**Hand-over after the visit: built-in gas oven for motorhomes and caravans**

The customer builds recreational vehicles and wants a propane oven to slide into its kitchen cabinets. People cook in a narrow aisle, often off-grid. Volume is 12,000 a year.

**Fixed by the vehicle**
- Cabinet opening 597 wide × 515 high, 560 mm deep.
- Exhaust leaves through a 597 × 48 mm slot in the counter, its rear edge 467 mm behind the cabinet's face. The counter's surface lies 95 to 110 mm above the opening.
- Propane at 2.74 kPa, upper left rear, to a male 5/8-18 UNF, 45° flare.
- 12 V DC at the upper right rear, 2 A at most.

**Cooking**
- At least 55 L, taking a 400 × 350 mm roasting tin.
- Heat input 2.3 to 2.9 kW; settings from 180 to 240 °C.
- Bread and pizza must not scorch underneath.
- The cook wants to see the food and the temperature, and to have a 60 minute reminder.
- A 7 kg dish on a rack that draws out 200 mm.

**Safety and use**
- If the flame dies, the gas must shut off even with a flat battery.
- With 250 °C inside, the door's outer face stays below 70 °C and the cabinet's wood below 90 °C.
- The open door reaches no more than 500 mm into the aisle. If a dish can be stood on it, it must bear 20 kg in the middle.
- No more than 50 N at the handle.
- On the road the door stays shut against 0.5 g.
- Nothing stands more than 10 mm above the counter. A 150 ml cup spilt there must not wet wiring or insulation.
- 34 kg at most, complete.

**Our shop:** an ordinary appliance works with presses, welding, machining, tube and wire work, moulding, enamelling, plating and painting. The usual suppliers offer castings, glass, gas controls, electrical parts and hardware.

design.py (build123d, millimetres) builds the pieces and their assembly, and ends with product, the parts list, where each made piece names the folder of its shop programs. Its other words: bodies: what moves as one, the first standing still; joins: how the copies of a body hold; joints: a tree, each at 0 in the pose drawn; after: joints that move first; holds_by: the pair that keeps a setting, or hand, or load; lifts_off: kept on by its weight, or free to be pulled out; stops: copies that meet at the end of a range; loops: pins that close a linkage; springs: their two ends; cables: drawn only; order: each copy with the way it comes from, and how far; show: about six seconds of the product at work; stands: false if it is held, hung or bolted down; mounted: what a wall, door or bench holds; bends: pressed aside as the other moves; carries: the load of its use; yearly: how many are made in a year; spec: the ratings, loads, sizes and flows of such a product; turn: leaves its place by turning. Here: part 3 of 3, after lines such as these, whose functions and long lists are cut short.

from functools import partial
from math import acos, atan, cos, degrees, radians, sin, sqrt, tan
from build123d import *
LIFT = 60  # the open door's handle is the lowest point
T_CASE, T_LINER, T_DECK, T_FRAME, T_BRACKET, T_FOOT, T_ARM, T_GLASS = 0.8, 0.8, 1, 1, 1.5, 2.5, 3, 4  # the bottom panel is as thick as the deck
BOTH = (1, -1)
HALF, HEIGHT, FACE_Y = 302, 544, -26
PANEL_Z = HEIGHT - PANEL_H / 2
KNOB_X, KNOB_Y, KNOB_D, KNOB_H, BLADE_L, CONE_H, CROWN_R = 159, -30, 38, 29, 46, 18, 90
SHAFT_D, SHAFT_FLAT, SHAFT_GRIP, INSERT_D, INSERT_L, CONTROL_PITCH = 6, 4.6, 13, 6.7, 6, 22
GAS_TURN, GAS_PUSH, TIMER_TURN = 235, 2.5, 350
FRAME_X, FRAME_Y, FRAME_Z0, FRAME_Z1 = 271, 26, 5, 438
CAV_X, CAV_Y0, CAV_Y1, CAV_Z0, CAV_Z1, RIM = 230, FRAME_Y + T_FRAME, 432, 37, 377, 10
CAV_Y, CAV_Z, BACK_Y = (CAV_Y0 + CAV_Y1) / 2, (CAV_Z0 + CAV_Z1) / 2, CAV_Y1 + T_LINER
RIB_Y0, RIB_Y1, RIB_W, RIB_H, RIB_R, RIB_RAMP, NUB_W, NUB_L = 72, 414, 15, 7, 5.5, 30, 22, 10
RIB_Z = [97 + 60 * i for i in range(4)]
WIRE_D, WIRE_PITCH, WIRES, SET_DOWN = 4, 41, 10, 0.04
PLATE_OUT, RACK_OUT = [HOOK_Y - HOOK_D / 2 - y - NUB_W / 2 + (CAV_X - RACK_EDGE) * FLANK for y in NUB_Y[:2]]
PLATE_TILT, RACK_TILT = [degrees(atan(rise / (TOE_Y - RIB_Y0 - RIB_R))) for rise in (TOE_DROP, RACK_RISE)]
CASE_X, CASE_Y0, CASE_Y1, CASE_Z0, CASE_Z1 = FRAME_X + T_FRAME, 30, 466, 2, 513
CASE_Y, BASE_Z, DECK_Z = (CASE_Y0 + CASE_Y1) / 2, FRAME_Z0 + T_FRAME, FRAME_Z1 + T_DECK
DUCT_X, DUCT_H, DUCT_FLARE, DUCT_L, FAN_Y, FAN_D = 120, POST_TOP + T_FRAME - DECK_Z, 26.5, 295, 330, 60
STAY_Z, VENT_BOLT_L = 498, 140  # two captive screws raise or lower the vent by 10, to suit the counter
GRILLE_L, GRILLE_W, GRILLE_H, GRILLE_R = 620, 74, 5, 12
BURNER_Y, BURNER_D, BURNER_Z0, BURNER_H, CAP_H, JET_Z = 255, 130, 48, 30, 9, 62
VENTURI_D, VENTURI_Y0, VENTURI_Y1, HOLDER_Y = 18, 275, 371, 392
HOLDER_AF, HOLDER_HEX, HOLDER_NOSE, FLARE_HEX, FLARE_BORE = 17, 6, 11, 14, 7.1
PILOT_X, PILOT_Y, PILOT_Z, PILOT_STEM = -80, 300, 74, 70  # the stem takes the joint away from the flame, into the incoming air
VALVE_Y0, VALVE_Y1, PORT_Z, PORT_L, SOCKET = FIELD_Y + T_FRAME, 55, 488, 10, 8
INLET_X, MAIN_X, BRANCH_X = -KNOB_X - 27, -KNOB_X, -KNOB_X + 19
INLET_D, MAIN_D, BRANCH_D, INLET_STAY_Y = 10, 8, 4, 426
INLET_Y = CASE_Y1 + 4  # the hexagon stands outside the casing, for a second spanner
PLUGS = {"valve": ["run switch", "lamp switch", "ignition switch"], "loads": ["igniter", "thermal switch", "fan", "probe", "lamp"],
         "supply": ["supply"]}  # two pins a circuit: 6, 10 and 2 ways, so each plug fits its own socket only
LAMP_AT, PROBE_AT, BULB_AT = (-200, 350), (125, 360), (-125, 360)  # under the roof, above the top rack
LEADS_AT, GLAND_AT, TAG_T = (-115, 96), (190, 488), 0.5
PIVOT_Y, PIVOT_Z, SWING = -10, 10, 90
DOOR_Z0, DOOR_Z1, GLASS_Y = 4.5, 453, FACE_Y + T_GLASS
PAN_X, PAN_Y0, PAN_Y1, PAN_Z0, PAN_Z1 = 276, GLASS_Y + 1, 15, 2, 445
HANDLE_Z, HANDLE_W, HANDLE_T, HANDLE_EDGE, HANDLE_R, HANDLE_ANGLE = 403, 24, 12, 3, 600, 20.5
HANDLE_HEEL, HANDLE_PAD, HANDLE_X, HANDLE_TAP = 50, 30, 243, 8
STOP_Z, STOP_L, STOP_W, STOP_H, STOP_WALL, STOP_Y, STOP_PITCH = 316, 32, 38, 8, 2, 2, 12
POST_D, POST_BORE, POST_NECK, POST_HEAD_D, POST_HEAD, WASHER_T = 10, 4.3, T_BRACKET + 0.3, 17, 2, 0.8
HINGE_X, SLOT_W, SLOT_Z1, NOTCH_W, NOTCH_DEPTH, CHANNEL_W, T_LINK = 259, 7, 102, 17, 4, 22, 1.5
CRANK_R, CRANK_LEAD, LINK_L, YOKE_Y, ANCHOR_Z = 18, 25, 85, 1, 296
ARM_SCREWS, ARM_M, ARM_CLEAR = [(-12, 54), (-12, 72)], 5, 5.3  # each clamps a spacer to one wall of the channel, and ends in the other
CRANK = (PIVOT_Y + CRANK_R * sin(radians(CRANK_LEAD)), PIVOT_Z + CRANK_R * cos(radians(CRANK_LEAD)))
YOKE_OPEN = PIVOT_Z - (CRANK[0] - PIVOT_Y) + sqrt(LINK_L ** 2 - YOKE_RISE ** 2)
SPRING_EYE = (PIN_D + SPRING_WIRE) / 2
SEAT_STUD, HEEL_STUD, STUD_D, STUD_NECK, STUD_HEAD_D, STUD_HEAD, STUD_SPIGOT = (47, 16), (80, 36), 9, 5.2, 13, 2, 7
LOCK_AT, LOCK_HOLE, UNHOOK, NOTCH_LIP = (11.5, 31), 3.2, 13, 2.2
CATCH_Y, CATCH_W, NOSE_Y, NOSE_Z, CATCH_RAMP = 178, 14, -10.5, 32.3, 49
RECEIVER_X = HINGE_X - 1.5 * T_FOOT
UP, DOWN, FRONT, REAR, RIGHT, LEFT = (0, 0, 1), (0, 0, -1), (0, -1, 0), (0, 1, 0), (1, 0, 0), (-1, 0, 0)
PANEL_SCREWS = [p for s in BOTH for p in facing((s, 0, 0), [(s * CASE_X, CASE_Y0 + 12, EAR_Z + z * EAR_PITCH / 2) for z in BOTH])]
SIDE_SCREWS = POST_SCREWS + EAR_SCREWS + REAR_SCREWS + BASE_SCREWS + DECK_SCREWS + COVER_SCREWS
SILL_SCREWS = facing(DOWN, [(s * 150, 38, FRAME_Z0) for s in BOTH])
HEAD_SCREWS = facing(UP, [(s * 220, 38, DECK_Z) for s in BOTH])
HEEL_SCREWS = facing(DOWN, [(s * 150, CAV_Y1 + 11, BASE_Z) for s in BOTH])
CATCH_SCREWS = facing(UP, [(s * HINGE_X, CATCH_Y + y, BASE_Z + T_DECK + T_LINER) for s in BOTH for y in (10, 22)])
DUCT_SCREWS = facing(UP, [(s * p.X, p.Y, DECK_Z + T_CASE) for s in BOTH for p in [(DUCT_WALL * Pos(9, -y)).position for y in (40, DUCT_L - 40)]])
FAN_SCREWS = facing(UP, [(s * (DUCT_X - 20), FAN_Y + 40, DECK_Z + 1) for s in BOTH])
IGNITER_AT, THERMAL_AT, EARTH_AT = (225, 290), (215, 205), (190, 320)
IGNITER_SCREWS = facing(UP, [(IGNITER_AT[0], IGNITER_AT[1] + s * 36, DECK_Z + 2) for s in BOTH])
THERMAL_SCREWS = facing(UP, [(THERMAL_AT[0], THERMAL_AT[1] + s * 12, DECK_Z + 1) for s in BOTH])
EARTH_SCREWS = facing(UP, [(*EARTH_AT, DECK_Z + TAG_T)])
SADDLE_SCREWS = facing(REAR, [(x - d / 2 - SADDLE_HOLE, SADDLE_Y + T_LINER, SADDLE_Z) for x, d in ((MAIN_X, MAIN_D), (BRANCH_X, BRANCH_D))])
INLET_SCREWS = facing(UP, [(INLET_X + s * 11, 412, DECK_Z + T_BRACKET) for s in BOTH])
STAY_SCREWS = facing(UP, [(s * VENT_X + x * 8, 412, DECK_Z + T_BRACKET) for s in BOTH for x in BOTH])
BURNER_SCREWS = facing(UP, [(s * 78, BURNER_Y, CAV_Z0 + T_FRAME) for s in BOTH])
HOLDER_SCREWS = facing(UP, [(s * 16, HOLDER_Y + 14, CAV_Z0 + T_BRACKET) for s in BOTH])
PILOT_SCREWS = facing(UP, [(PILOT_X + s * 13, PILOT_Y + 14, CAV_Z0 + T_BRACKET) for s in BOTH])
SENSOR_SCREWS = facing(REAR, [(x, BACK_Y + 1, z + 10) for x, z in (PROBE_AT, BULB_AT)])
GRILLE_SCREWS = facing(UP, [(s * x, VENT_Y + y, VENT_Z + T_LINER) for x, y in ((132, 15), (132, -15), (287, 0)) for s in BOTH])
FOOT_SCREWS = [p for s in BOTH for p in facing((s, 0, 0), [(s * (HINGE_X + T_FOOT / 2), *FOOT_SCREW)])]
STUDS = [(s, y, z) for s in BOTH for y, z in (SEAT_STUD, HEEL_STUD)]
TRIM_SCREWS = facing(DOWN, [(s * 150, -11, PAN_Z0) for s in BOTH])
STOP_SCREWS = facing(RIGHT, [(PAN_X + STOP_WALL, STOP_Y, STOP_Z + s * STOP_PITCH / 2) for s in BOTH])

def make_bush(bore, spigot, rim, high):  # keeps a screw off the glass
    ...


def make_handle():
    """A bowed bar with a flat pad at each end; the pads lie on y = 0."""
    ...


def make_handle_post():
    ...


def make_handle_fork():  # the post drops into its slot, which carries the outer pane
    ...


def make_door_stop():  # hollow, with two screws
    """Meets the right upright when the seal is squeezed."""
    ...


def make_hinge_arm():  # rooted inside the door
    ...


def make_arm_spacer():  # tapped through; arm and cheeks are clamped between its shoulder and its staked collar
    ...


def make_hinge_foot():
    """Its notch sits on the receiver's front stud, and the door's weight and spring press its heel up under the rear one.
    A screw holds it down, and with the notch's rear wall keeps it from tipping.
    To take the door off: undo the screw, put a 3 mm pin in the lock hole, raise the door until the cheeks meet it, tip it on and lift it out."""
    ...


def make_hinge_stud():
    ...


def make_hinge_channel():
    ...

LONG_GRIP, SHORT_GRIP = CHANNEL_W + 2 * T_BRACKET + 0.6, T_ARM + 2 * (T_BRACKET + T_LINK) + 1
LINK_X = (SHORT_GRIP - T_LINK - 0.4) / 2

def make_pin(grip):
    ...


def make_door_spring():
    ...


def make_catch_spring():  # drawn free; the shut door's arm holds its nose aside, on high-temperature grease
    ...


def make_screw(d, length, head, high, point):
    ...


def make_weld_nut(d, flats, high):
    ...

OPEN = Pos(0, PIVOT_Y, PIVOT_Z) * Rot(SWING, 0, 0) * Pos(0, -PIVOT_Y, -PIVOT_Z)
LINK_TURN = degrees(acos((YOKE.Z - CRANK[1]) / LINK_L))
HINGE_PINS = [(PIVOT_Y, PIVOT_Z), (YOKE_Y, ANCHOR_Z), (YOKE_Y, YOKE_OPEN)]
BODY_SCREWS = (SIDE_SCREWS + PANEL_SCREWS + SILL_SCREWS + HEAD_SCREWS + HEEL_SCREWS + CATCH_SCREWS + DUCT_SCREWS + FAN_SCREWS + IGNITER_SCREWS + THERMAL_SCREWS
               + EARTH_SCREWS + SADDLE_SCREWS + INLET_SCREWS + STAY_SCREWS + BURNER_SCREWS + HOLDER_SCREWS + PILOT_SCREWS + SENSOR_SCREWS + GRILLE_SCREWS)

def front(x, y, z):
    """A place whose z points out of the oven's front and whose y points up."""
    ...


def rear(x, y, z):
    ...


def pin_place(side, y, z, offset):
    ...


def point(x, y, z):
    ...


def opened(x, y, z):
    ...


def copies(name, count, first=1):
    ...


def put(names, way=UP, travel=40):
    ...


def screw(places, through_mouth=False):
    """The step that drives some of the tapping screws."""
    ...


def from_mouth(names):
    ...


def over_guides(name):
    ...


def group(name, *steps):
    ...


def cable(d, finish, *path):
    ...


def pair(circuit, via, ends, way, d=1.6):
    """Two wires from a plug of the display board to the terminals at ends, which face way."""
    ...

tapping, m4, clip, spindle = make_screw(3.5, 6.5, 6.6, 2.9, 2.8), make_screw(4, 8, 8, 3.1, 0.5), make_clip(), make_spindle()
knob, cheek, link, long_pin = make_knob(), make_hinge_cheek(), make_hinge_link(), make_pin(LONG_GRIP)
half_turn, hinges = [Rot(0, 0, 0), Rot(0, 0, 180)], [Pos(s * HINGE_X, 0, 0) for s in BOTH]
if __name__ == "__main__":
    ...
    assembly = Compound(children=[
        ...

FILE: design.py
        OPEN * Pos(0, FACE_Y - WASHER_T, HANDLE_Z) * make_handle(),  # Handle
        *[OPEN * rear(s * HANDLE_X, GLASS_Y + WASHER_T, HANDLE_Z) * make_handle_post() for s in BOTH],  # Handle post
        *[OPEN * rear(s * HANDLE_X, GLASS_Y + WASHER_T, HANDLE_Z) * make_handle_fork() for s in BOTH],  # Handle fork
        *[OPEN * face(s * HANDLE_X, y, HANDLE_Z) * make_bush(2.15, 3.4, 9, WASHER_T) for face, y in ((rear, GLASS_Y), (front, FACE_Y)) for s in BOTH],  # Handle bush
        *[OPEN * rear(s * HANDLE_X, GLASS_Y + WASHER_T + POST_NECK + POST_HEAD, HANDLE_Z) * make_screw(4, 16, 8, 3.1, 0.5) for s in BOTH],  # Handle screw
        OPEN * Plane((PAN_X, FRAME_Y - STOP_W / 2, STOP_Z), x_dir=FRONT, z_dir=RIGHT).location * make_door_stop(),  # Door stop
        *[OPEN * p * m4 for p in STOP_SCREWS],  # Stop screw
        *[OPEN * p * Pos(0, 0, -STOP_WALL - T_LINER - 3.5) * make_weld_nut(4, 7, 3.5) for p in STOP_SCREWS],  # Stop nut
        *[OPEN * p * make_hinge_channel() for p in hinges],  # Hinge channel
        *[OPEN * p * make_hinge_arm() for p in hinges],  # Hinge arm
        *[OPEN * p * Pos(s * (T_ARM + T_BRACKET) / 2, 0) * cheek for p in hinges for s in BOTH],  # Hinge cheek

        *[p * make_hinge_foot() for p in hinges],  # Hinge foot
        *[pin_place(s, y, z, RECEIVER_X - HINGE_X) * make_hinge_stud() for s, y, z in STUDS],  # Hinge stud
        *[p * make_screw(4, 10, 8, 3.1, 0.5) for p in FOOT_SCREWS],  # Foot screw
        *[p * Pos(0, 0, -2 * T_FOOT - 3.5) * make_weld_nut(4, 7, 3.5) for p in FOOT_SCREWS],  # Foot nut
        *[OPEN * pin_place(s, y, z, 0) * make_arm_spacer() for s in BOTH for y, z in ARM_SCREWS],  # Arm spacer
        *[OPEN * pin_place(s, y, z, -CHANNEL_W / 2 - T_BRACKET) * Rot(180, 0, 0) * make_screw(ARM_M, 25, 9.5, 3.7, 0.6) for s in BOTH for y, z in ARM_SCREWS],  # Arm screw
        *[p * Pos(s * LINK_X, *CRANK) * Rot(LINK_TURN, 0, 0) * link for p in hinges for s in BOTH],  # Hinge link
        *[OPEN * pin_place(s, y, z, -LONG_GRIP / 2) * long_pin for s in BOTH for y, z in HINGE_PINS],  # Hinge pin
        *[pin_place(s, *CRANK, -SHORT_GRIP / 2) * make_pin(SHORT_GRIP) for s in BOTH],  # Link pin
        *[OPEN * pin_place(s, y, z, LONG_GRIP / 2) * Rot(0, 0, 90 - 90 * s) * clip for s in BOTH for y, z in HINGE_PINS],  # Clip
        *[pin_place(s, *CRANK, SHORT_GRIP / 2) * Rot(0, 0, 90) * clip for s in BOTH],  # Clip
        *[OPEN * Pos(s * HINGE_X, YOKE_Y, YOKE_OPEN - SPRING_EYE) * Rot(0, 0, 90) * make_door_spring() for s in BOTH],  # Door spring
        *[Pos(s * HINGE_X, CATCH_Y, BASE_Z + T_DECK) * make_catch_spring() for s in BOTH],  # Catch spring
        *[p * tapping for p in BODY_SCREWS],  # Tapping screw
        *[OPEN * p * tapping for p in TRIM_SCREWS],  # Tapping screw
    ]).move(Pos(0, 0, LIFT))

DC01, GALVANISED, STAINLESS = "steel DC01", "galvanised steel DX51D", "stainless steel 304"
MADE = {
    # the grey paint is vitreous enamel
    (DC01, "light grey paint"): ["Front frame", "Cavity floor", "Cavity roof", "Cavity back", "Right cavity side", "Left cavity side", "Baffle", "Flue",
                                 "Right hinge receiver", "Left hinge receiver", "Inner door panel", "Hinge channel", "Pane bracket", "Handle fork", "Flame plate", "Tray runner", "Stone tray"],
    (GALVANISED, "zinc steel"): ["Vent bracket"],
    (STAINLESS, "stainless steel"): ["Upright", "Control panel", "Panel bracket", "Door trim", "Vent tray", "Vent trough", "Outer flue", "Vent grille", "Burner cup", "Burner cap",
                                     "Venturi", "Burner stand", "Holder plate", "Pilot bracket"],
    (DC01, "zinc steel"): ["Hinge cheek", "Inlet bracket"],
    ("structural steel S355", "zinc steel"): ["Hinge foot", "Hinge link"],
    ("steel C45", "blackened steel"): ["Hinge arm"],
    ("structural steel S355", "chrome"): ["Rack frame"],  # hard-drawn mild steel wire
    ("mild steel S235", "chrome"): ["Rack wire", "Rack hook", "Rack foot"],
    ("mild steel S235", "light grey paint"): ["Plate hook", "Hinge stud"],
    ("mild steel S235", "zinc steel"): ["Inlet pipe"],
    ("bolt steel 23MnB4", "zinc steel"): ["Hinge pin", "Link pin"],
    ("cold-heading steel C10C", "zinc steel"): ["Handle post", "Arm spacer"],
    ("spring steel", "blackened steel"): ["Door spring"],
    ("stainless spring steel 301", "stainless steel"): ["Catch spring"],
    ("brass C360", "brass"): ["Nozzle holder", "Nozzle", "Flare fitting"],
    ("aluminium 3003-H14", "aluminium"): ["Main tube", "Pilot tube", "Bottom panel", "Fan deck", "Duct cover", "Top cover", "Rear panel", "Side panel"],
    ("aluminium 6063-T6", "aluminium"): ["Handle"],
    ("PBT-GF30", "#d8d8d8 plastic"): ["Knob", "Door stop"],
    ("PA6", "black plastic"): ["Carrying grip"],
    ("acrylic", "#303438 plastic"): ["Display window"],
    ("FR4", "green plastic"): ["Display board"],
}
VALVE = "propane oven thermostat 175 to 250 C with flame-failure magnet, pilot outlet and three microswitches 12 V 5 A"
TIMER, FAN = "clockwork timer 60 min with bell", "cross-flow fan 12 V 4 W"


def thread(male, d, pitch, start, end):
    return {"male": male, "d": d, "pitch": pitch, "from": list(start), "to": list(end)}


def bought(name, material, finish, **more):
    return {"bought": name, "material": material, "finish": finish, **more}


def weld_nut(d, pitch, high):
    return bought(f"square weld nut DIN 928 M{d}", "steel", "steel", threads=[thread(False, d, pitch, (0, 0, 0), (0, 0, high))])


def tube_nut(d):
    return bought(f"compression nut M{d + 4}x1 with olive for {d} mm tube", "brass", "brass", threads=[thread(False, d + 4, 1, (0, 0, -7), (0, 0, 0))])


CONTROL_THREADS = [thread(False, 4, 0.7, (s * CONTROL_PITCH / 2, 0, 0), (s * CONTROL_PITCH / 2, 0, -9)) for s in BOTH]
PORT_THREADS = [thread(True, d + 4, 1, *[(x + KNOB_X, PORT_Z - PANEL_Z, VALVE_Y0 - VALVE_Y1 - z) for z in (0, PORT_L)])
                for x, d in ((INLET_X, INLET_D), (MAIN_X, MAIN_D), (BRANCH_X, BRANCH_D))]
PILOT_THREADS = [thread(True, BRANCH_D + 4, 1, (0, PILOT_STEM - PORT_L, 0), (0, PILOT_STEM, 0)), *[thread(False, 4, 0.7, (s * 13, 0, 0), (s * 13, -9, 0)) for s in BOTH]]
PIECES = {name: {"folder": name.lower().replace(" ", "_"), "material": material, "finish": finish} for (material, finish), names in MADE.items() for name in names}
PIECES["Catch spring"]["flexible"] = True
PIECES["Arm spacer"]["set"] = True
PIECES["Nozzle"]["threads"] = [thread(True, 6, 0.75, (0, 0, -1.5), (0, 0, -8))]
PIECES["Nozzle holder"]["threads"] = [thread(False, 6, 0.75, (0, 0, -11), (0, 0, -1)), thread(True, 10, 1, (0, 0, -2), (0, 0, -11)), thread(True, 12, 1, (0, 0, 8), (0, 0, 16))]
PIECES |= {
    "Door seal": bought("silicone oven door seal, hollow D 16 x 14 x 0.8, 50 Shore A, with barbs", "silicone", "#9a9a9a rubber"),
    "Cavity insulation": bought("glass wool blanket 15 mm, cut to size", "glass wool", "#d9c87a felt", grams=330),
    "Rear insulation": bought("glass wool blanket 20 mm, cut to size", "glass wool", "#d9c87a felt", grams=160),
    "Floor insulation": bought("foil-faced glass wool blanket 12 mm, cut to size", "glass wool", "#d9c87a felt", grams=110),
    "Baking stone": bought("cordierite baking stone 392 x 338 x 12", "ceramic", "#e2d6bd paint", grams=3000),
    "Panel glass": bought("chemically toughened glass 3 mm with safety film, 480 x 54", "glass", "#e4e8ea paint"),  # cut and etched before toughening; bonded over its whole back
    "Inner pane": bought("toughened low-emissivity glass 4 mm, 430 x 354", "glass", "clear"),
    "Middle pane": bought("toughened low-emissivity glass 4 mm, 474 x 354, four holes", "glass", "clear"),
    "Outer pane": bought("toughened glass 4 mm, 604 x 448.5, two holes", "glass", "smoked glass"),
    "Trim tape": bought("self-adhesive silicone foam tape, double-sided, 600 x 38 x 1, 200 C", "silicone foam", "black rubber"),
    "Gas valve": bought(VALVE, "aluminium", "aluminium", grams=320, threads=CONTROL_THREADS + PORT_THREADS),
    "Valve spindle": bought(VALVE, "brass", "brass"),
    "Timer": bought(TIMER, "steel", "zinc steel", grams=70, threads=CONTROL_THREADS),
    "Timer spindle": bought(TIMER, "steel", "zinc steel"),
    "Pilot": bought("propane pilot burner with long inlet stem, spark electrode and thermocouple", "stainless steel", "stainless steel", grams=60, threads=PILOT_THREADS),
    "Fan": bought(FAN, "steel", "zinc steel", grams=450),
    "Fan wheel": bought(FAN, "aluminium", "aluminium"),
    "Igniter": bought("spark igniter module 12 V 1 W, with earth tab", "PBT-GF30", "black plastic", grams=60),
    "Thermal switch": bought("snap-disc thermal switch, closes at 60 C, 12 V 10 A", "steel", "aluminium", grams=8),
    "Lamp": bought("oven lamp G9 12 V 15 W, 300 C, with snap-in holder and screw-on glass", "glass", "clear", grams=70),
    "Temperature probe": bought("oven temperature probe Pt1000, 300 C, with flange", "stainless steel", "stainless steel"),
    "Thermostat bulb": bought("thermostat bulb on its capillary, with flange", "stainless steel", "stainless steel"),  # comes as one with the gas valve
    "Knob insert": bought("spring clip, barbed knob insert for a 6 mm D shaft", "spring steel", "blackened steel"),
    "Handle bush": bought("nylon shoulder washer 18 x 4.3", "PA6", "black plastic"),
    "Stop nut": weld_nut(4, 0.7, 3.5), "Foot nut": weld_nut(4, 0.7, 3.5),
    "Pilot washer": bought("serrated lock washer DIN 6798 A 4.3", STAINLESS, "stainless steel"),
    "Holder washer": bought("serrated lock washer DIN 6798 A 10.5", STAINLESS, "stainless steel"),
    **{f"{name} bush": bought(f"silicone grommet {size}, 300 C", "silicone", "black rubber") for name, size in (("Lead", "12 x 7"), ("Main tube", "12 x 8"), ("Pilot tube", "8 x 4"))},
    **{f"{name} tube clip": bought(f"one-hole tube clip DIN 72571, {d} mm", "steel", "zinc steel") for name, d in (("Main", MAIN_D), ("Pilot", BRANCH_D))},
    "Earth tag": bought("serrated ring terminal M4, nickel-plated steel", "steel", "zinc steel"),
    "Pane sleeve": bought("flanged spacer sleeve 5 x 3.7 x 7, flange 14", "steel", "zinc steel"),
    "Pane bush": bought("silicone shoulder washer 14 x 5, 300 C", "silicone", "black rubber"),
    "Vent screw": bought(f"long pan head screw M4 x {VENT_BOLT_L}, thread 40 long, with locking patch", "steel", "zinc steel",
                         threads=[thread(True, 4, 0.7, (0, 0, 40 - VENT_BOLT_L), (0, 0, -VENT_BOLT_L))]),
    "Vent screw retainer": bought("spring clip, push-on retaining washer for a 4 mm shank", "stainless spring steel 301", "stainless steel"),
    "Vent seal": bought("self-adhesive silicone seal, hollow D 6 x 6 x 0.6, 50 Shore A, joined to a loop", "silicone", "#9a9a9a rubber"),
    "Inlet nut": tube_nut(INLET_D), "Main tube nut": tube_nut(MAIN_D), "Pilot tube nut": tube_nut(BRANCH_D),
    "Standoff": bought("STANDOFF M3x10", "stainless steel 420", "stainless steel"),  # hard enough to clinch in the stainless panel
    **{name: {"bought": size} for name, size in {  # machine screws without a lock washer have a thread-locking patch
        "Tapping screw": "TAPPING 3.5x6.5", "Pane screw": "TAPPING 3.5x13", "Vent nut": "CLINCH M4", "Board screw": "ISO7045 M3x6",
        "Screw M4": "ISO7045 M4x8", "Stop screw": "ISO7045 M4x8", "Foot screw": "ISO7045 M4x10", "Handle screw": "ISO7045 M4x16", "Clip": "DIN6799 5",
        "Arm screw": "ISO7045 M5x25", "Holder nut": "ISO4035 M10x1", "Gland nut": "ISO4035 M12x1.5", "Cable gland": "GLAND M12"}.items()},
}

DOOR_BRACKETS = [*copies("Hinge channel", 2), *copies("Pane bracket", 4), *copies("Handle fork", 2), *copies("Stop nut", 2)]
# Spot and projection welds; the sleeve, its trough, the burner's cap and its venturi are TIG welded. The rack frame's own ends and the flue's own seams are welded too, and the flue is welded tight to the cavity's back up to its opening
WELDS = {
    "Front frame-1": ["Right hinge receiver-1", "Left hinge receiver-1", "Cavity floor-1", "Cavity roof-1", "Right cavity side-1", "Left cavity side-1"],
    "Cavity floor-1": ["Right cavity side-1", "Left cavity side-1", "Cavity back-1"],
    "Cavity roof-1": ["Right cavity side-1", "Left cavity side-1", "Cavity back-1", "Baffle-1"],
    "Cavity back-1": ["Right cavity side-1", "Left cavity side-1", "Flue-1"],
    "Control panel-1": copies("Panel bracket", 2), "Vent tray-1": copies("Outer flue", 2), "Vent trough-1": copies("Outer flue", 2), "Outer flue-1": ["Outer flue-2"],
    "Burner cup-1": ["Burner cap-1", "Venturi-1", "Burner stand-1"],
    "Rack frame-1": [*copies("Rack wire", WIRES), "Rack foot-1"], "Rack hook-1": copies("Rack wire", WIRES),
    "Flame plate-1": [*copies("Tray runner", 2), "Plate hook-1"], "Stone tray-1": copies("Tray runner", 2),
    "Inner door panel-1": DOOR_BRACKETS, "Right hinge receiver-1": [*copies("Hinge stud", 2), "Foot nut-1"], "Left hinge receiver-1": [*copies("Hinge stud", 2, 3), "Foot nut-2"],
}
JOINS = [[b, a, "weld"] for a, others in WELDS.items() for b in others] + [
    ["Flare fitting-1", "Inlet pipe-1", "solder"], ["Inlet bracket-1", "Inlet pipe-1", "solder"],  # torch brazed with silver alloy
    ["Inner pane-1", "Inner door panel-1", "glue"],  # oven-grade silicone adhesive, neutral-curing (alkoxy)
    ["Trim tape-1", "Outer pane-1", "glue"], ["Trim tape-1", "Door trim-1", "glue"], ["Vent seal-1", "Vent grille-1", "glue"],  # by their own adhesive faces
    ["Panel glass-1", "Control panel-1", "glue"], ["Display window-1", "Control panel-1", "glue"],
    ["Door seal-1", "Front frame-1", "snap"], ["Lamp-1", "Cavity back-1", "snap"],
    *[[f"{name} bush-1", "Cavity back-1", "snap"] for name in ("Lead", "Main tube", "Pilot tube")],
    *[[f"{tube} clip-1", f"{tube}-1", "clamp"] for tube in ("Main tube", "Pilot tube")],
    ["Baking stone-1", "Stone tray-1", "rests"], ["Floor insulation-1", "Bottom panel-1", "rests"],
    ["Cavity insulation-1", "Cavity roof-1", "rests"], ["Rear insulation-1", "Cavity back-1", "rests"],  # wrapped and taped
    *[[f"Knob insert-{k}", other, "clamp"] for k, unit in ((1, "Valve"), (2, "Timer")) for other in (f"Knob-{k}", f"{unit} spindle-1")],
    *[[spacer, f"Hinge arm-{k}", "press"] for k in (1, 2) for spacer in copies("Arm spacer", 2, 2 * k - 1)],
    *[[spacer, cheek, "stake"] for k in (1, 2) for spacer in copies("Arm spacer", 2, 2 * k - 1) for cheek in copies("Hinge cheek", 2, 2 * k - 1)],
    *[[f"Carrying grip-{k}", f"Side panel-{k}", "snap"] for k in (1, 2)],
    ["Inlet nut-1", "Inlet pipe-1", "crimp"],  # each nut is tightened once its tube is in, and squeezes an olive onto it
    *[[f"{tube} nut-{k}", f"{tube}-1", "crimp"] for tube in ("Main tube", "Pilot tube") for k in (1, 2)],
    *[[f"Vent nut-{k}", f"Vent bracket-{k}", "press"] for k in (1, 2)],  # self-clinching, like the standoffs
    *[[f"Vent screw retainer-{k}", f"Vent screw-{k}", "clamp"] for k in (1, 2)],  # it turns with the screw, just clear of the tray
    *[[post, "Control panel-1", "press"] for post in copies("Standoff", 4)],
]
RACK = ["Rack frame-1", *copies("Rack wire", WIRES), "Rack hook-1", "Rack foot-1"]
TRAY = ["Flame plate-1", *copies("Tray runner", 2), "Stone tray-1", "Plate hook-1", "Baking stone-1"]
DOOR = ["Inner door panel-1", "Inner pane-1", "Middle pane-1", "Outer pane-1", "Door trim-1", "Trim tape-1", "Handle-1", "Door stop-1", *DOOR_BRACKETS, *copies("Pane bush", 8),
        *[c for name in ("Handle bush", "Pane sleeve", "Pane screw", "Hinge cheek", "Arm spacer", "Arm screw") for c in copies(name, 4)],
        *[c for name in ("Handle post", "Handle screw", "Hinge arm", "Stop screw") for c in copies(name, 2)],
        *[c for name in ("Hinge pin", "Clip") for first in (1, 4) for c in copies(name, 2, first)], *copies("Tapping screw", 2, len(BODY_SCREWS) + 1)]
SIDES = list(zip((1, 2), BOTH, ("right", "left")))
LINKS = [(2 * k - n, s * HINGE_X + way * LINK_X, side) for k, s, side in SIDES for n, way in zip((1, 0), BOTH)]


def hinge_steps(k, s):
    inward = (-s, 0, 0)
    cheeks, links = [[put(f"{name}-{2 * k - n}", way) for n, way in ((1, RIGHT), (0, LEFT))] for name in ("Hinge cheek", "Hinge link")]
    return [group(f"hinge arm {k}", put(f"Hinge arm-{k}"), *cheeks, put(copies("Arm spacer", 2, 2 * k - 1), inward)),  # pressed home and staked on an anvil
            put(f"@hinge arm {k}", DOWN, 200), put(copies("Arm screw", 2, 2 * k - 1), inward, 35),
            group(f"hinge foot {k}", put(f"Hinge foot-{k}"), *links, put(f"Link pin-{k}", inward), put(f"Clip-{6 + k}", DOWN, 40)),
            put(f"@hinge foot {k}", REAR, 100), put(f"Door spring-{k}", DOWN),  # a jig stretches the spring for its pins
            put(copies("Hinge pin", 3, 3 * k - 2), inward, 35), put(copies("Clip", 3, 3 * k - 2), DOWN, 35)]


ORDER = [
    put("Front frame-1"),
    *[step for k, s, side in SIDES for step in (group(f"receiver {k}", put(f"{side.title()} hinge receiver-1"), put(copies("Hinge stud", 2, 2 * k - 1), (s, 0, 0)),
                                                     put(f"Foot nut-{k}", (-s, 0, 0))), put(f"@receiver {k}", REAR))],
    put("Cavity floor-1", REAR),
    put(["Right cavity side-1", "Left cavity side-1"], REAR, 420),
    group("roof", put("Cavity roof-1"), put("Baffle-1", DOWN)), put("@roof", REAR, 420),
    group("back", put("Cavity back-1"), put("Flue-1", REAR)), put("@back", REAR),
    group("bottom", put("Bottom panel-1"), put("Floor insulation-1")), {"put": ["@bottom"], "path": [[0, 20, 0], [0, 0, -30]]}, screw(SILL_SCREWS + HEEL_SCREWS),
    put(copies("Catch spring", 2), REAR, 320), screw(CATCH_SCREWS),
    group("nozzle", put("Holder plate-1"), put("Nozzle holder-1", REAR), put("Holder washer-1", FRONT), put("Holder nut-1", FRONT), put("Nozzle-1", FRONT), put("Main tube nut-2", REAR)),
    from_mouth(["@nozzle"]), screw(HOLDER_SCREWS, True),
    group("pilot", put("Pilot bracket-1"), put("Pilot-1", FRONT, 90), put(["Pilot washer-1", "Earth tag-2"], REAR),
          put(copies("Screw M4", 2, 5), REAR), put("Pilot tube nut-2", REAR)),
    from_mouth(["@pilot"]), screw(PILOT_SCREWS, True),
    group("burner", put("Burner cup-1"), put("Burner stand-1", DOWN), put("Venturi-1", REAR, 60), put("Burner cap-1")),
    from_mouth(["@burner"]), screw(BURNER_SCREWS, True),
    {"put": ["Lamp-1"], "path": [[0, -60, 0], [0, 0, -40], [0, -CAV_Y1, 0]]}, put(["Temperature probe-1", "Thermostat bulb-1", "Lead bush-1", "Main tube bush-1", "Pilot tube bush-1"], REAR, 70), screw(SENSOR_SCREWS),
    put("Cavity insulation-1", UP, 500), put("Rear insulation-1", REAR), put("Fan deck-1", UP, 90), screw(HEAD_SCREWS),
    *[step for k in (1, 2) for step in (group(f"vent bracket {k}", put(f"Vent bracket-{k}"), put(f"Vent nut-{k}", DOWN)), put(f"@vent bracket {k}"))],
    put(["Duct cover-1", "Igniter-1", "Thermal switch-1", "Earth tag-1"], UP, 90), put(["Fan-1", "Fan wheel-1"], UP, 90),

    screw(DUCT_SCREWS + FAN_SCREWS + IGNITER_SCREWS + THERMAL_SCREWS + EARTH_SCREWS + STAY_SCREWS),
    group("controls", put("Control panel-1"), put(copies("Panel bracket", 2), REAR), put(copies("Standoff", 4), REAR), put("Display board-1", REAR),
          put(copies("Board screw", 4), REAR), put(["Gas valve-1", "Valve spindle-1"], REAR, 50), put(["Timer-1", "Timer spindle-1"], REAR, 50),
          put(copies("Screw M4", 4), FRONT), put(["Inlet nut-1", "Main tube nut-1", "Pilot tube nut-1"], REAR), put(["Panel glass-1", "Display window-1"], FRONT)),
    put("@controls", FRONT, 100), screw(PANEL_SCREWS[:2]), screw(PANEL_SCREWS[2:]),
    put(["Main tube-1", "Pilot tube-1"], REAR, 420), put(["Main tube clip-1", "Pilot tube clip-1"], REAR), screw(SADDLE_SCREWS),
    group("inlet", put("Inlet pipe-1"), put("Inlet bracket-1", REAR, 70), put("Flare fitting-1", REAR)), put("@inlet", REAR, 420), screw(INLET_SCREWS),
    put("Door seal-1", FRONT, 60),
    group("door", put("Inner door panel-1"), put(DOOR_BRACKETS, DOWN), *[step for k, s, _ in SIDES for step in hinge_steps(k, s)],
          put("Door stop-1", RIGHT), put(copies("Stop screw", 2), RIGHT), put("Inner pane-1"),
          group("middle pane", put("Middle pane-1"), put(copies("Pane bush", 4)), put(copies("Pane bush", 4, 5), DOWN), put(copies("Pane sleeve", 4), DOWN)),
          put("@middle pane", DOWN), put(copies("Pane screw", 4), DOWN),
          group("outer pane", put("Outer pane-1"), put("Trim tape-1", DOWN), put("Door trim-1", DOWN), put(copies("Handle bush", 2)), put(copies("Handle bush", 2, 3), DOWN),
                put("Handle-1", DOWN), put(copies("Handle post", 2)), put(copies("Handle screw", 2))),
          {"put": ["@outer pane"], "path": [[0, -21, 0], [0, 0, -50]]}, screw(TRIM_SCREWS)),
    {"put": ["@door"], "turn": {"at": point(0, *SEAT_STUD), "axis": LEFT, "angle": UNHOOK}, "path": [[0, 1.5, 6.5], [0, -50, 12], [0, -100, 0]]},
    put("Foot screw-1", RIGHT), put("Foot screw-2", LEFT),
    put("Upright-1", RIGHT), put("Upright-2", LEFT),
    put("Top cover-1"), group("rear", put("Rear panel-1"), put("Cable gland-1", REAR), put("Gland nut-1", FRONT)), put("@rear", REAR, 50),
    *[step for k, s, _ in SIDES for step in (put(f"Side panel-{k}", (s, 0, 0)), screw([p for p in SIDE_SCREWS if s * p.position.X > 0]), put(f"Carrying grip-{k}", (s, 0, 0)))],
    *[step for k in (1, 2) for step in (group(f"knob {k}", put(f"Knob-{k}"), put(f"Knob insert-{k}", REAR)), put(f"@knob {k}", FRONT))],
    group("tray", put(TRAY[0]), put(TRAY[1:3]), put(TRAY[3]), put(TRAY[4], DOWN), put(TRAY[5])), over_guides("@tray"),
    group("rack", put(RACK[0]), put(RACK[1:-2]), put(RACK[-2:], DOWN)), over_guides("@rack"),
    group("vent", put("Outer flue-1"), put("Outer flue-2", LEFT, 240), put("Vent trough-1", DOWN, 80), put("Vent tray-1"),
          group("grille", put("Vent grille-1"), put("Vent seal-1", DOWN)), put("@grille"), screw(GRILLE_SCREWS),
          put(copies("Vent screw", 2), UP, VENT_BOLT_L + 10), put(copies("Vent screw retainer", 2), DOWN, VENT_BOLT_L)),
    # the vent goes on in the vehicle, through the counter; its screws are run down in turn until the rim seats
    put("@vent", UP, VENT_BOLT_L + 10),
]

WIRE_Y, LOW_RUN = CASE_Y1 - 7, DECK_Z + 26
LEFT_RUN = [(-128, 270, LOW_RUN), (-128, 410, LOW_RUN), (-124, WIRE_Y, DECK_Z - 10)]
RIGHT_RUN = [(180, 270, LOW_RUN), (180, 410, LOW_RUN), (180, WIRE_Y, DECK_Z - 10)]
THROUGH_BUSH = [(LEADS_AT[0], y, LEADS_AT[1]) for y in (WIRE_Y - 7, CAV_Y1, CAV_Y1 - 15)]
EARTH_TAB = (IGNITER_AT[0] - 24, IGNITER_AT[1] + 18, DECK_Z + 16.4)  # joined to minus inside the igniter
CABLES = [
    *[wire for k, switch in enumerate(PLUGS["valve"][::-1]) for wire in pair(switch, [(-75, 22 - 5 * k, 494 - 5 * k)], [(44 - KNOB_X, VALVE_Y0 + 14, PANEL_Z + 7.4 - 10 * k - 5 * n) for n in (0, 1)], RIGHT)],
    *pair("lamp", [(-208, 200, LOW_RUN), (-209, 410, LOW_RUN), (-209, WIRE_Y - 10, DECK_Z - 10), (LAMP_AT[0], WIRE_Y, LAMP_AT[1] + 40)], [(LAMP_AT[0] + s * 5, CAV_Y1 + 24, LAMP_AT[1]) for s in BOTH], REAR),
    *pair("probe", [*RIGHT_RUN, (PROBE_AT[0] + 20, WIRE_Y, PROBE_AT[1] + 20)], [(PROBE_AT[0] + s, BACK_Y + 12, PROBE_AT[1]) for s in BOTH], (0, 2.5, 0)),
    *pair("fan", [(172, 280, LOW_RUN + 8)], [(DUCT_X + 42, FAN_Y + s * 6, DECK_Z + FAN_D / 2 + 0.4) for s in BOTH], RIGHT),
    *pair("thermal switch", [(170, 150, LOW_RUN + 14)], [(THERMAL_AT[0] + s * 4, THERMAL_AT[1], DECK_Z + 18) for s in BOTH], UP),
    *pair("igniter", [(190, 230, LOW_RUN + 14)], [(IGNITER_AT[0] - 24, IGNITER_AT[1] + s * 6, DECK_Z + 16.4) for s in BOTH], LEFT),
    *pair("supply", [(GLAND_AT[0], y, GLAND_AT[1]) for y in (250, 440, CASE_Y1, CASE_Y1 + 25)], [(GLAND_AT[0] + s * 3, CASE_Y1 + 70, GLAND_AT[1]) for s in BOTH], FRONT, 2.2),
    cable(6, "black rubber", *[(GLAND_AT[0], CASE_Y1 + y, GLAND_AT[1]) for y in (-20, 0, 25, 40)]),  # the supply lead's sheath, which the gland grips
    cable(2.5, "white glass fibre", (IGNITER_AT[0], IGNITER_AT[1] + 18, DECK_Z + 32), (IGNITER_AT[0], IGNITER_AT[1] + 20, DECK_Z + 42), (197, 400, LOW_RUN), (195, WIRE_Y, DECK_Z - 10),
          (150, WIRE_Y, 150), (-80, WIRE_Y, 100), *[Vector(p) + (1.4, 0, 0) for p in THROUGH_BUSH], (-120, 305, 55), (PILOT_X - 10, PILOT_Y - 11, 50), (PILOT_X - 9, PILOT_Y - 11, PILOT_Z - 14)),  # spark lead, mica and glass braid for 500 C
    cable(1.6, "green glass fibre", EARTH_TAB, (190, 305, DECK_Z + 18), (178, 345, DECK_Z + 12), (EARTH_AT[0], EARTH_AT[1] + 22, DECK_Z + 3), (EARTH_AT[0], EARTH_AT[1] + 14, DECK_Z + 1.5)),  # bonds the casing
    cable(1.6, "green glass fibre", EARTH_TAB, (194, 315, DECK_Z + 20), (201, 400, LOW_RUN), (199, WIRE_Y, DECK_Z - 10), (154, WIRE_Y, 146), (-80, WIRE_Y, 96),
          *[Vector(p) - (0, 0, 2.2) for p in THROUGH_BUSH], (-118, 315, 72), (PILOT_X - 27, PILOT_Y + 3.5, PILOT_Z)),  # the spark's return
    cable(2, "copper", (20 - KNOB_X, 40, PANEL_Z - 24), (20 - KNOB_X, 45, LOW_RUN), *[Vector(p) - (5, 0, 0) for p in LEFT_RUN], (-128, WIRE_Y, 130),
          *[Vector(p) - (1.4, 0, 0) for p in THROUGH_BUSH], (-124, 290, 50), (PILOT_X + 8, PILOT_Y - 12, 46), (PILOT_X + 9, PILOT_Y - 11, PILOT_Z - 14)),  # thermocouple lead
    cable(1.2, "stainless steel", (27 - KNOB_X, 40, PORT_Z), (37 - KNOB_X, 45, PORT_Z), *[Vector(p) + (4, 0, 6) for p in LEFT_RUN],
          (BULB_AT[0] + 2, WIRE_Y, BULB_AT[1] + 15), (BULB_AT[0], BACK_Y + 20, BULB_AT[1]), (BULB_AT[0], BACK_Y + 12, BULB_AT[1])),  # capillary
]

product = {
    "name": "RV built-in gas oven", "yearly": 12000, "pieces": PIECES, "joins": JOINS, "order": ORDER, "cables": CABLES,
    "bodies": {"body": ["Front frame-1"], "door": DOOR, "rack": RACK, "tray": TRAY, "gas knob": ["Knob-1", "Knob insert-1", "Valve spindle-1"],
               "timer knob": ["Knob-2", "Knob insert-2", "Timer spindle-1"], "fan wheel": ["Fan wheel-1"],
               **{f"{side} yoke": [f"Hinge pin-{3 * k}", f"Clip-{3 * k}", f"Door spring-{k}"] for k, _, side in SIDES},
               **{f"link {n}": [f"Hinge link-{n}"] for n, _, _ in LINKS}},
    "joints": [
        {"name": "door", "type": "hinge", "on": "body", "moves": "door", "at": point(0, PIVOT_Y, PIVOT_Z), "axis": RIGHT, "range": [-SWING, 0]},
        *[{"name": f"link {n}", "type": "hinge", "on": "body", "moves": f"link {n}", "at": point(x, *CRANK), "axis": RIGHT} for n, x, _ in LINKS],
        *[{"name": f"{side} yoke", "type": "turn-slide", "on": "door", "moves": f"{side} yoke", "at": opened(s * HINGE_X, YOKE_Y, YOKE_OPEN), "axis": FRONT, "about": RIGHT} for _, s, side in SIDES],
        *[{"name": name, "type": "turn-slide", "on": "body", "moves": name, "at": point(0, RIB_Y0 + RIB_R, z + RIB_W / 2), "axis": FRONT, "about": RIGHT,
           "range": {"slide": [0, out], "turn": [0, tilt]}, "after": {f"{name}.turn": tilt}, "lifts_off": True}
          for name, z, out, tilt in (("rack", RIB_Z[1], RACK_OUT, RACK_TILT), ("tray", RIB_Z[0], PLATE_OUT, PLATE_TILT))],
        {"name": "gas", "type": "turn-slide", "on": "body", "moves": "gas knob", "at": point(-KNOB_X, KNOB_Y, PANEL_Z), "axis": FRONT,
         "range": {"slide": [-GAS_PUSH, 0], "turn": [0, GAS_TURN]}, "holds_by": ["Valve spindle-1", "Gas valve-1"]},  # the turn stays set; the valve's spring undoes the push
        {"name": "timer", "type": "hinge", "on": "body", "moves": "timer knob", "at": point(KNOB_X, KNOB_Y, PANEL_Z), "axis": REAR, "range": [0, TIMER_TURN],
         "holds_by": ["Timer spindle-1", "Timer-1"]},  # the escapement lets it run back within an hour
        {"name": "fan", "type": "hinge", "on": "body", "moves": "fan wheel", "at": point(0, FAN_Y, DECK_Z + FAN_D / 2), "axis": RIGHT},
    ],
    "loops": [{"between": [f"{side} yoke", f"link {n}"], "at": opened(x, YOKE_Y, YOKE_OPEN), "axis": RIGHT} for n, x, side in LINKS],
    "springs": [{"copy": f"Door spring-{k}", "from": [f"{side} yoke", opened(s * HINGE_X, YOKE_Y, YOKE_OPEN - SPRING_EYE)],
                 "to": ["door", opened(s * HINGE_X, YOKE_Y, ANCHOR_Z + SPRING_EYE)]} for k, s, side in SIDES],
    "stops": [*[{"joint": "door", "at": 0, "between": [f"Hinge pin-{3 * k}", f"Hinge channel-{k}"]} for k in (1, 2)],
              {"joint": "door", "at": -SWING, "between": ["Door stop-1", "Upright-1"]},
              *[{"joint": f"{name}.slide", "at": out, "between": [hook, "Right cavity side-1"]} for name, out, hook in (("rack", RACK_OUT, "Rack hook-1"), ("tray", PLATE_OUT, "Plate hook-1"))]],
    "bends": [*[[f"Catch spring-{k}", f"Hinge arm-{k}"] for k in (1, 2)],
              ["Door seal-1", "Inner door panel-1"]],  # the seal is drawn unsqueezed
    "show": [{"move": {"rack.turn": RACK_TILT}, "seconds": 0.1}, {"move": {"rack.slide": RACK_OUT}, "seconds": 0.8},
             {"move": {"rack.slide": 0}, "seconds": 0.7}, {"move": {"rack.turn": 0}, "seconds": 0.1},
             {"move": {"gas.slide": -GAS_PUSH}, "seconds": 0.2}, {"move": {"gas.turn": 180}, "seconds": 0.7}, {"move": {"gas.slide": 0}, "light": True, "seconds": 0.5},
             {"move": {"door": -SWING, "fan": 720}, "seconds": 1.4}, {"move": {"timer": 180, "fan": 1440}, "seconds": 0.7}, {"move": {"door": 0, "fan": 2160}, "seconds": 1.2}],
    "carries": [{"on": copies("Rack wire", 6, 3), "newtons": 80}, {"on": ["Inner pane-1"], "newtons": 220}],
    "stands": False, "mounted": ["Upright-1", "Upright-2"],  # the skids also stand on the cabinet's floor, and the grille's rim on the counter
    "spec": {"size": [GRILLE_L, None, None], "grams": 33400, "mates": [["Flare fitting-1", "5/8-18"]], "volts": 12, "watts": 20,  # electric; the burner gives 2.6 kW
             "hot": {"Burner cap-1": 450, "Pilot-1": 450, "Flame plate-1": 350, "Burner stand-1": 250},
             "flows": [{"of": "propane", "bar": 0.0274, "in": point(INLET_X, INLET_Y + FLARE_HEX + 8, PORT_Z), "out": point(0, HOLDER_Y + 6, JET_Z),
                        "open": {"gas.turn": 180}, "shut": {"gas.turn": 0}, "bore": 4}]},
}
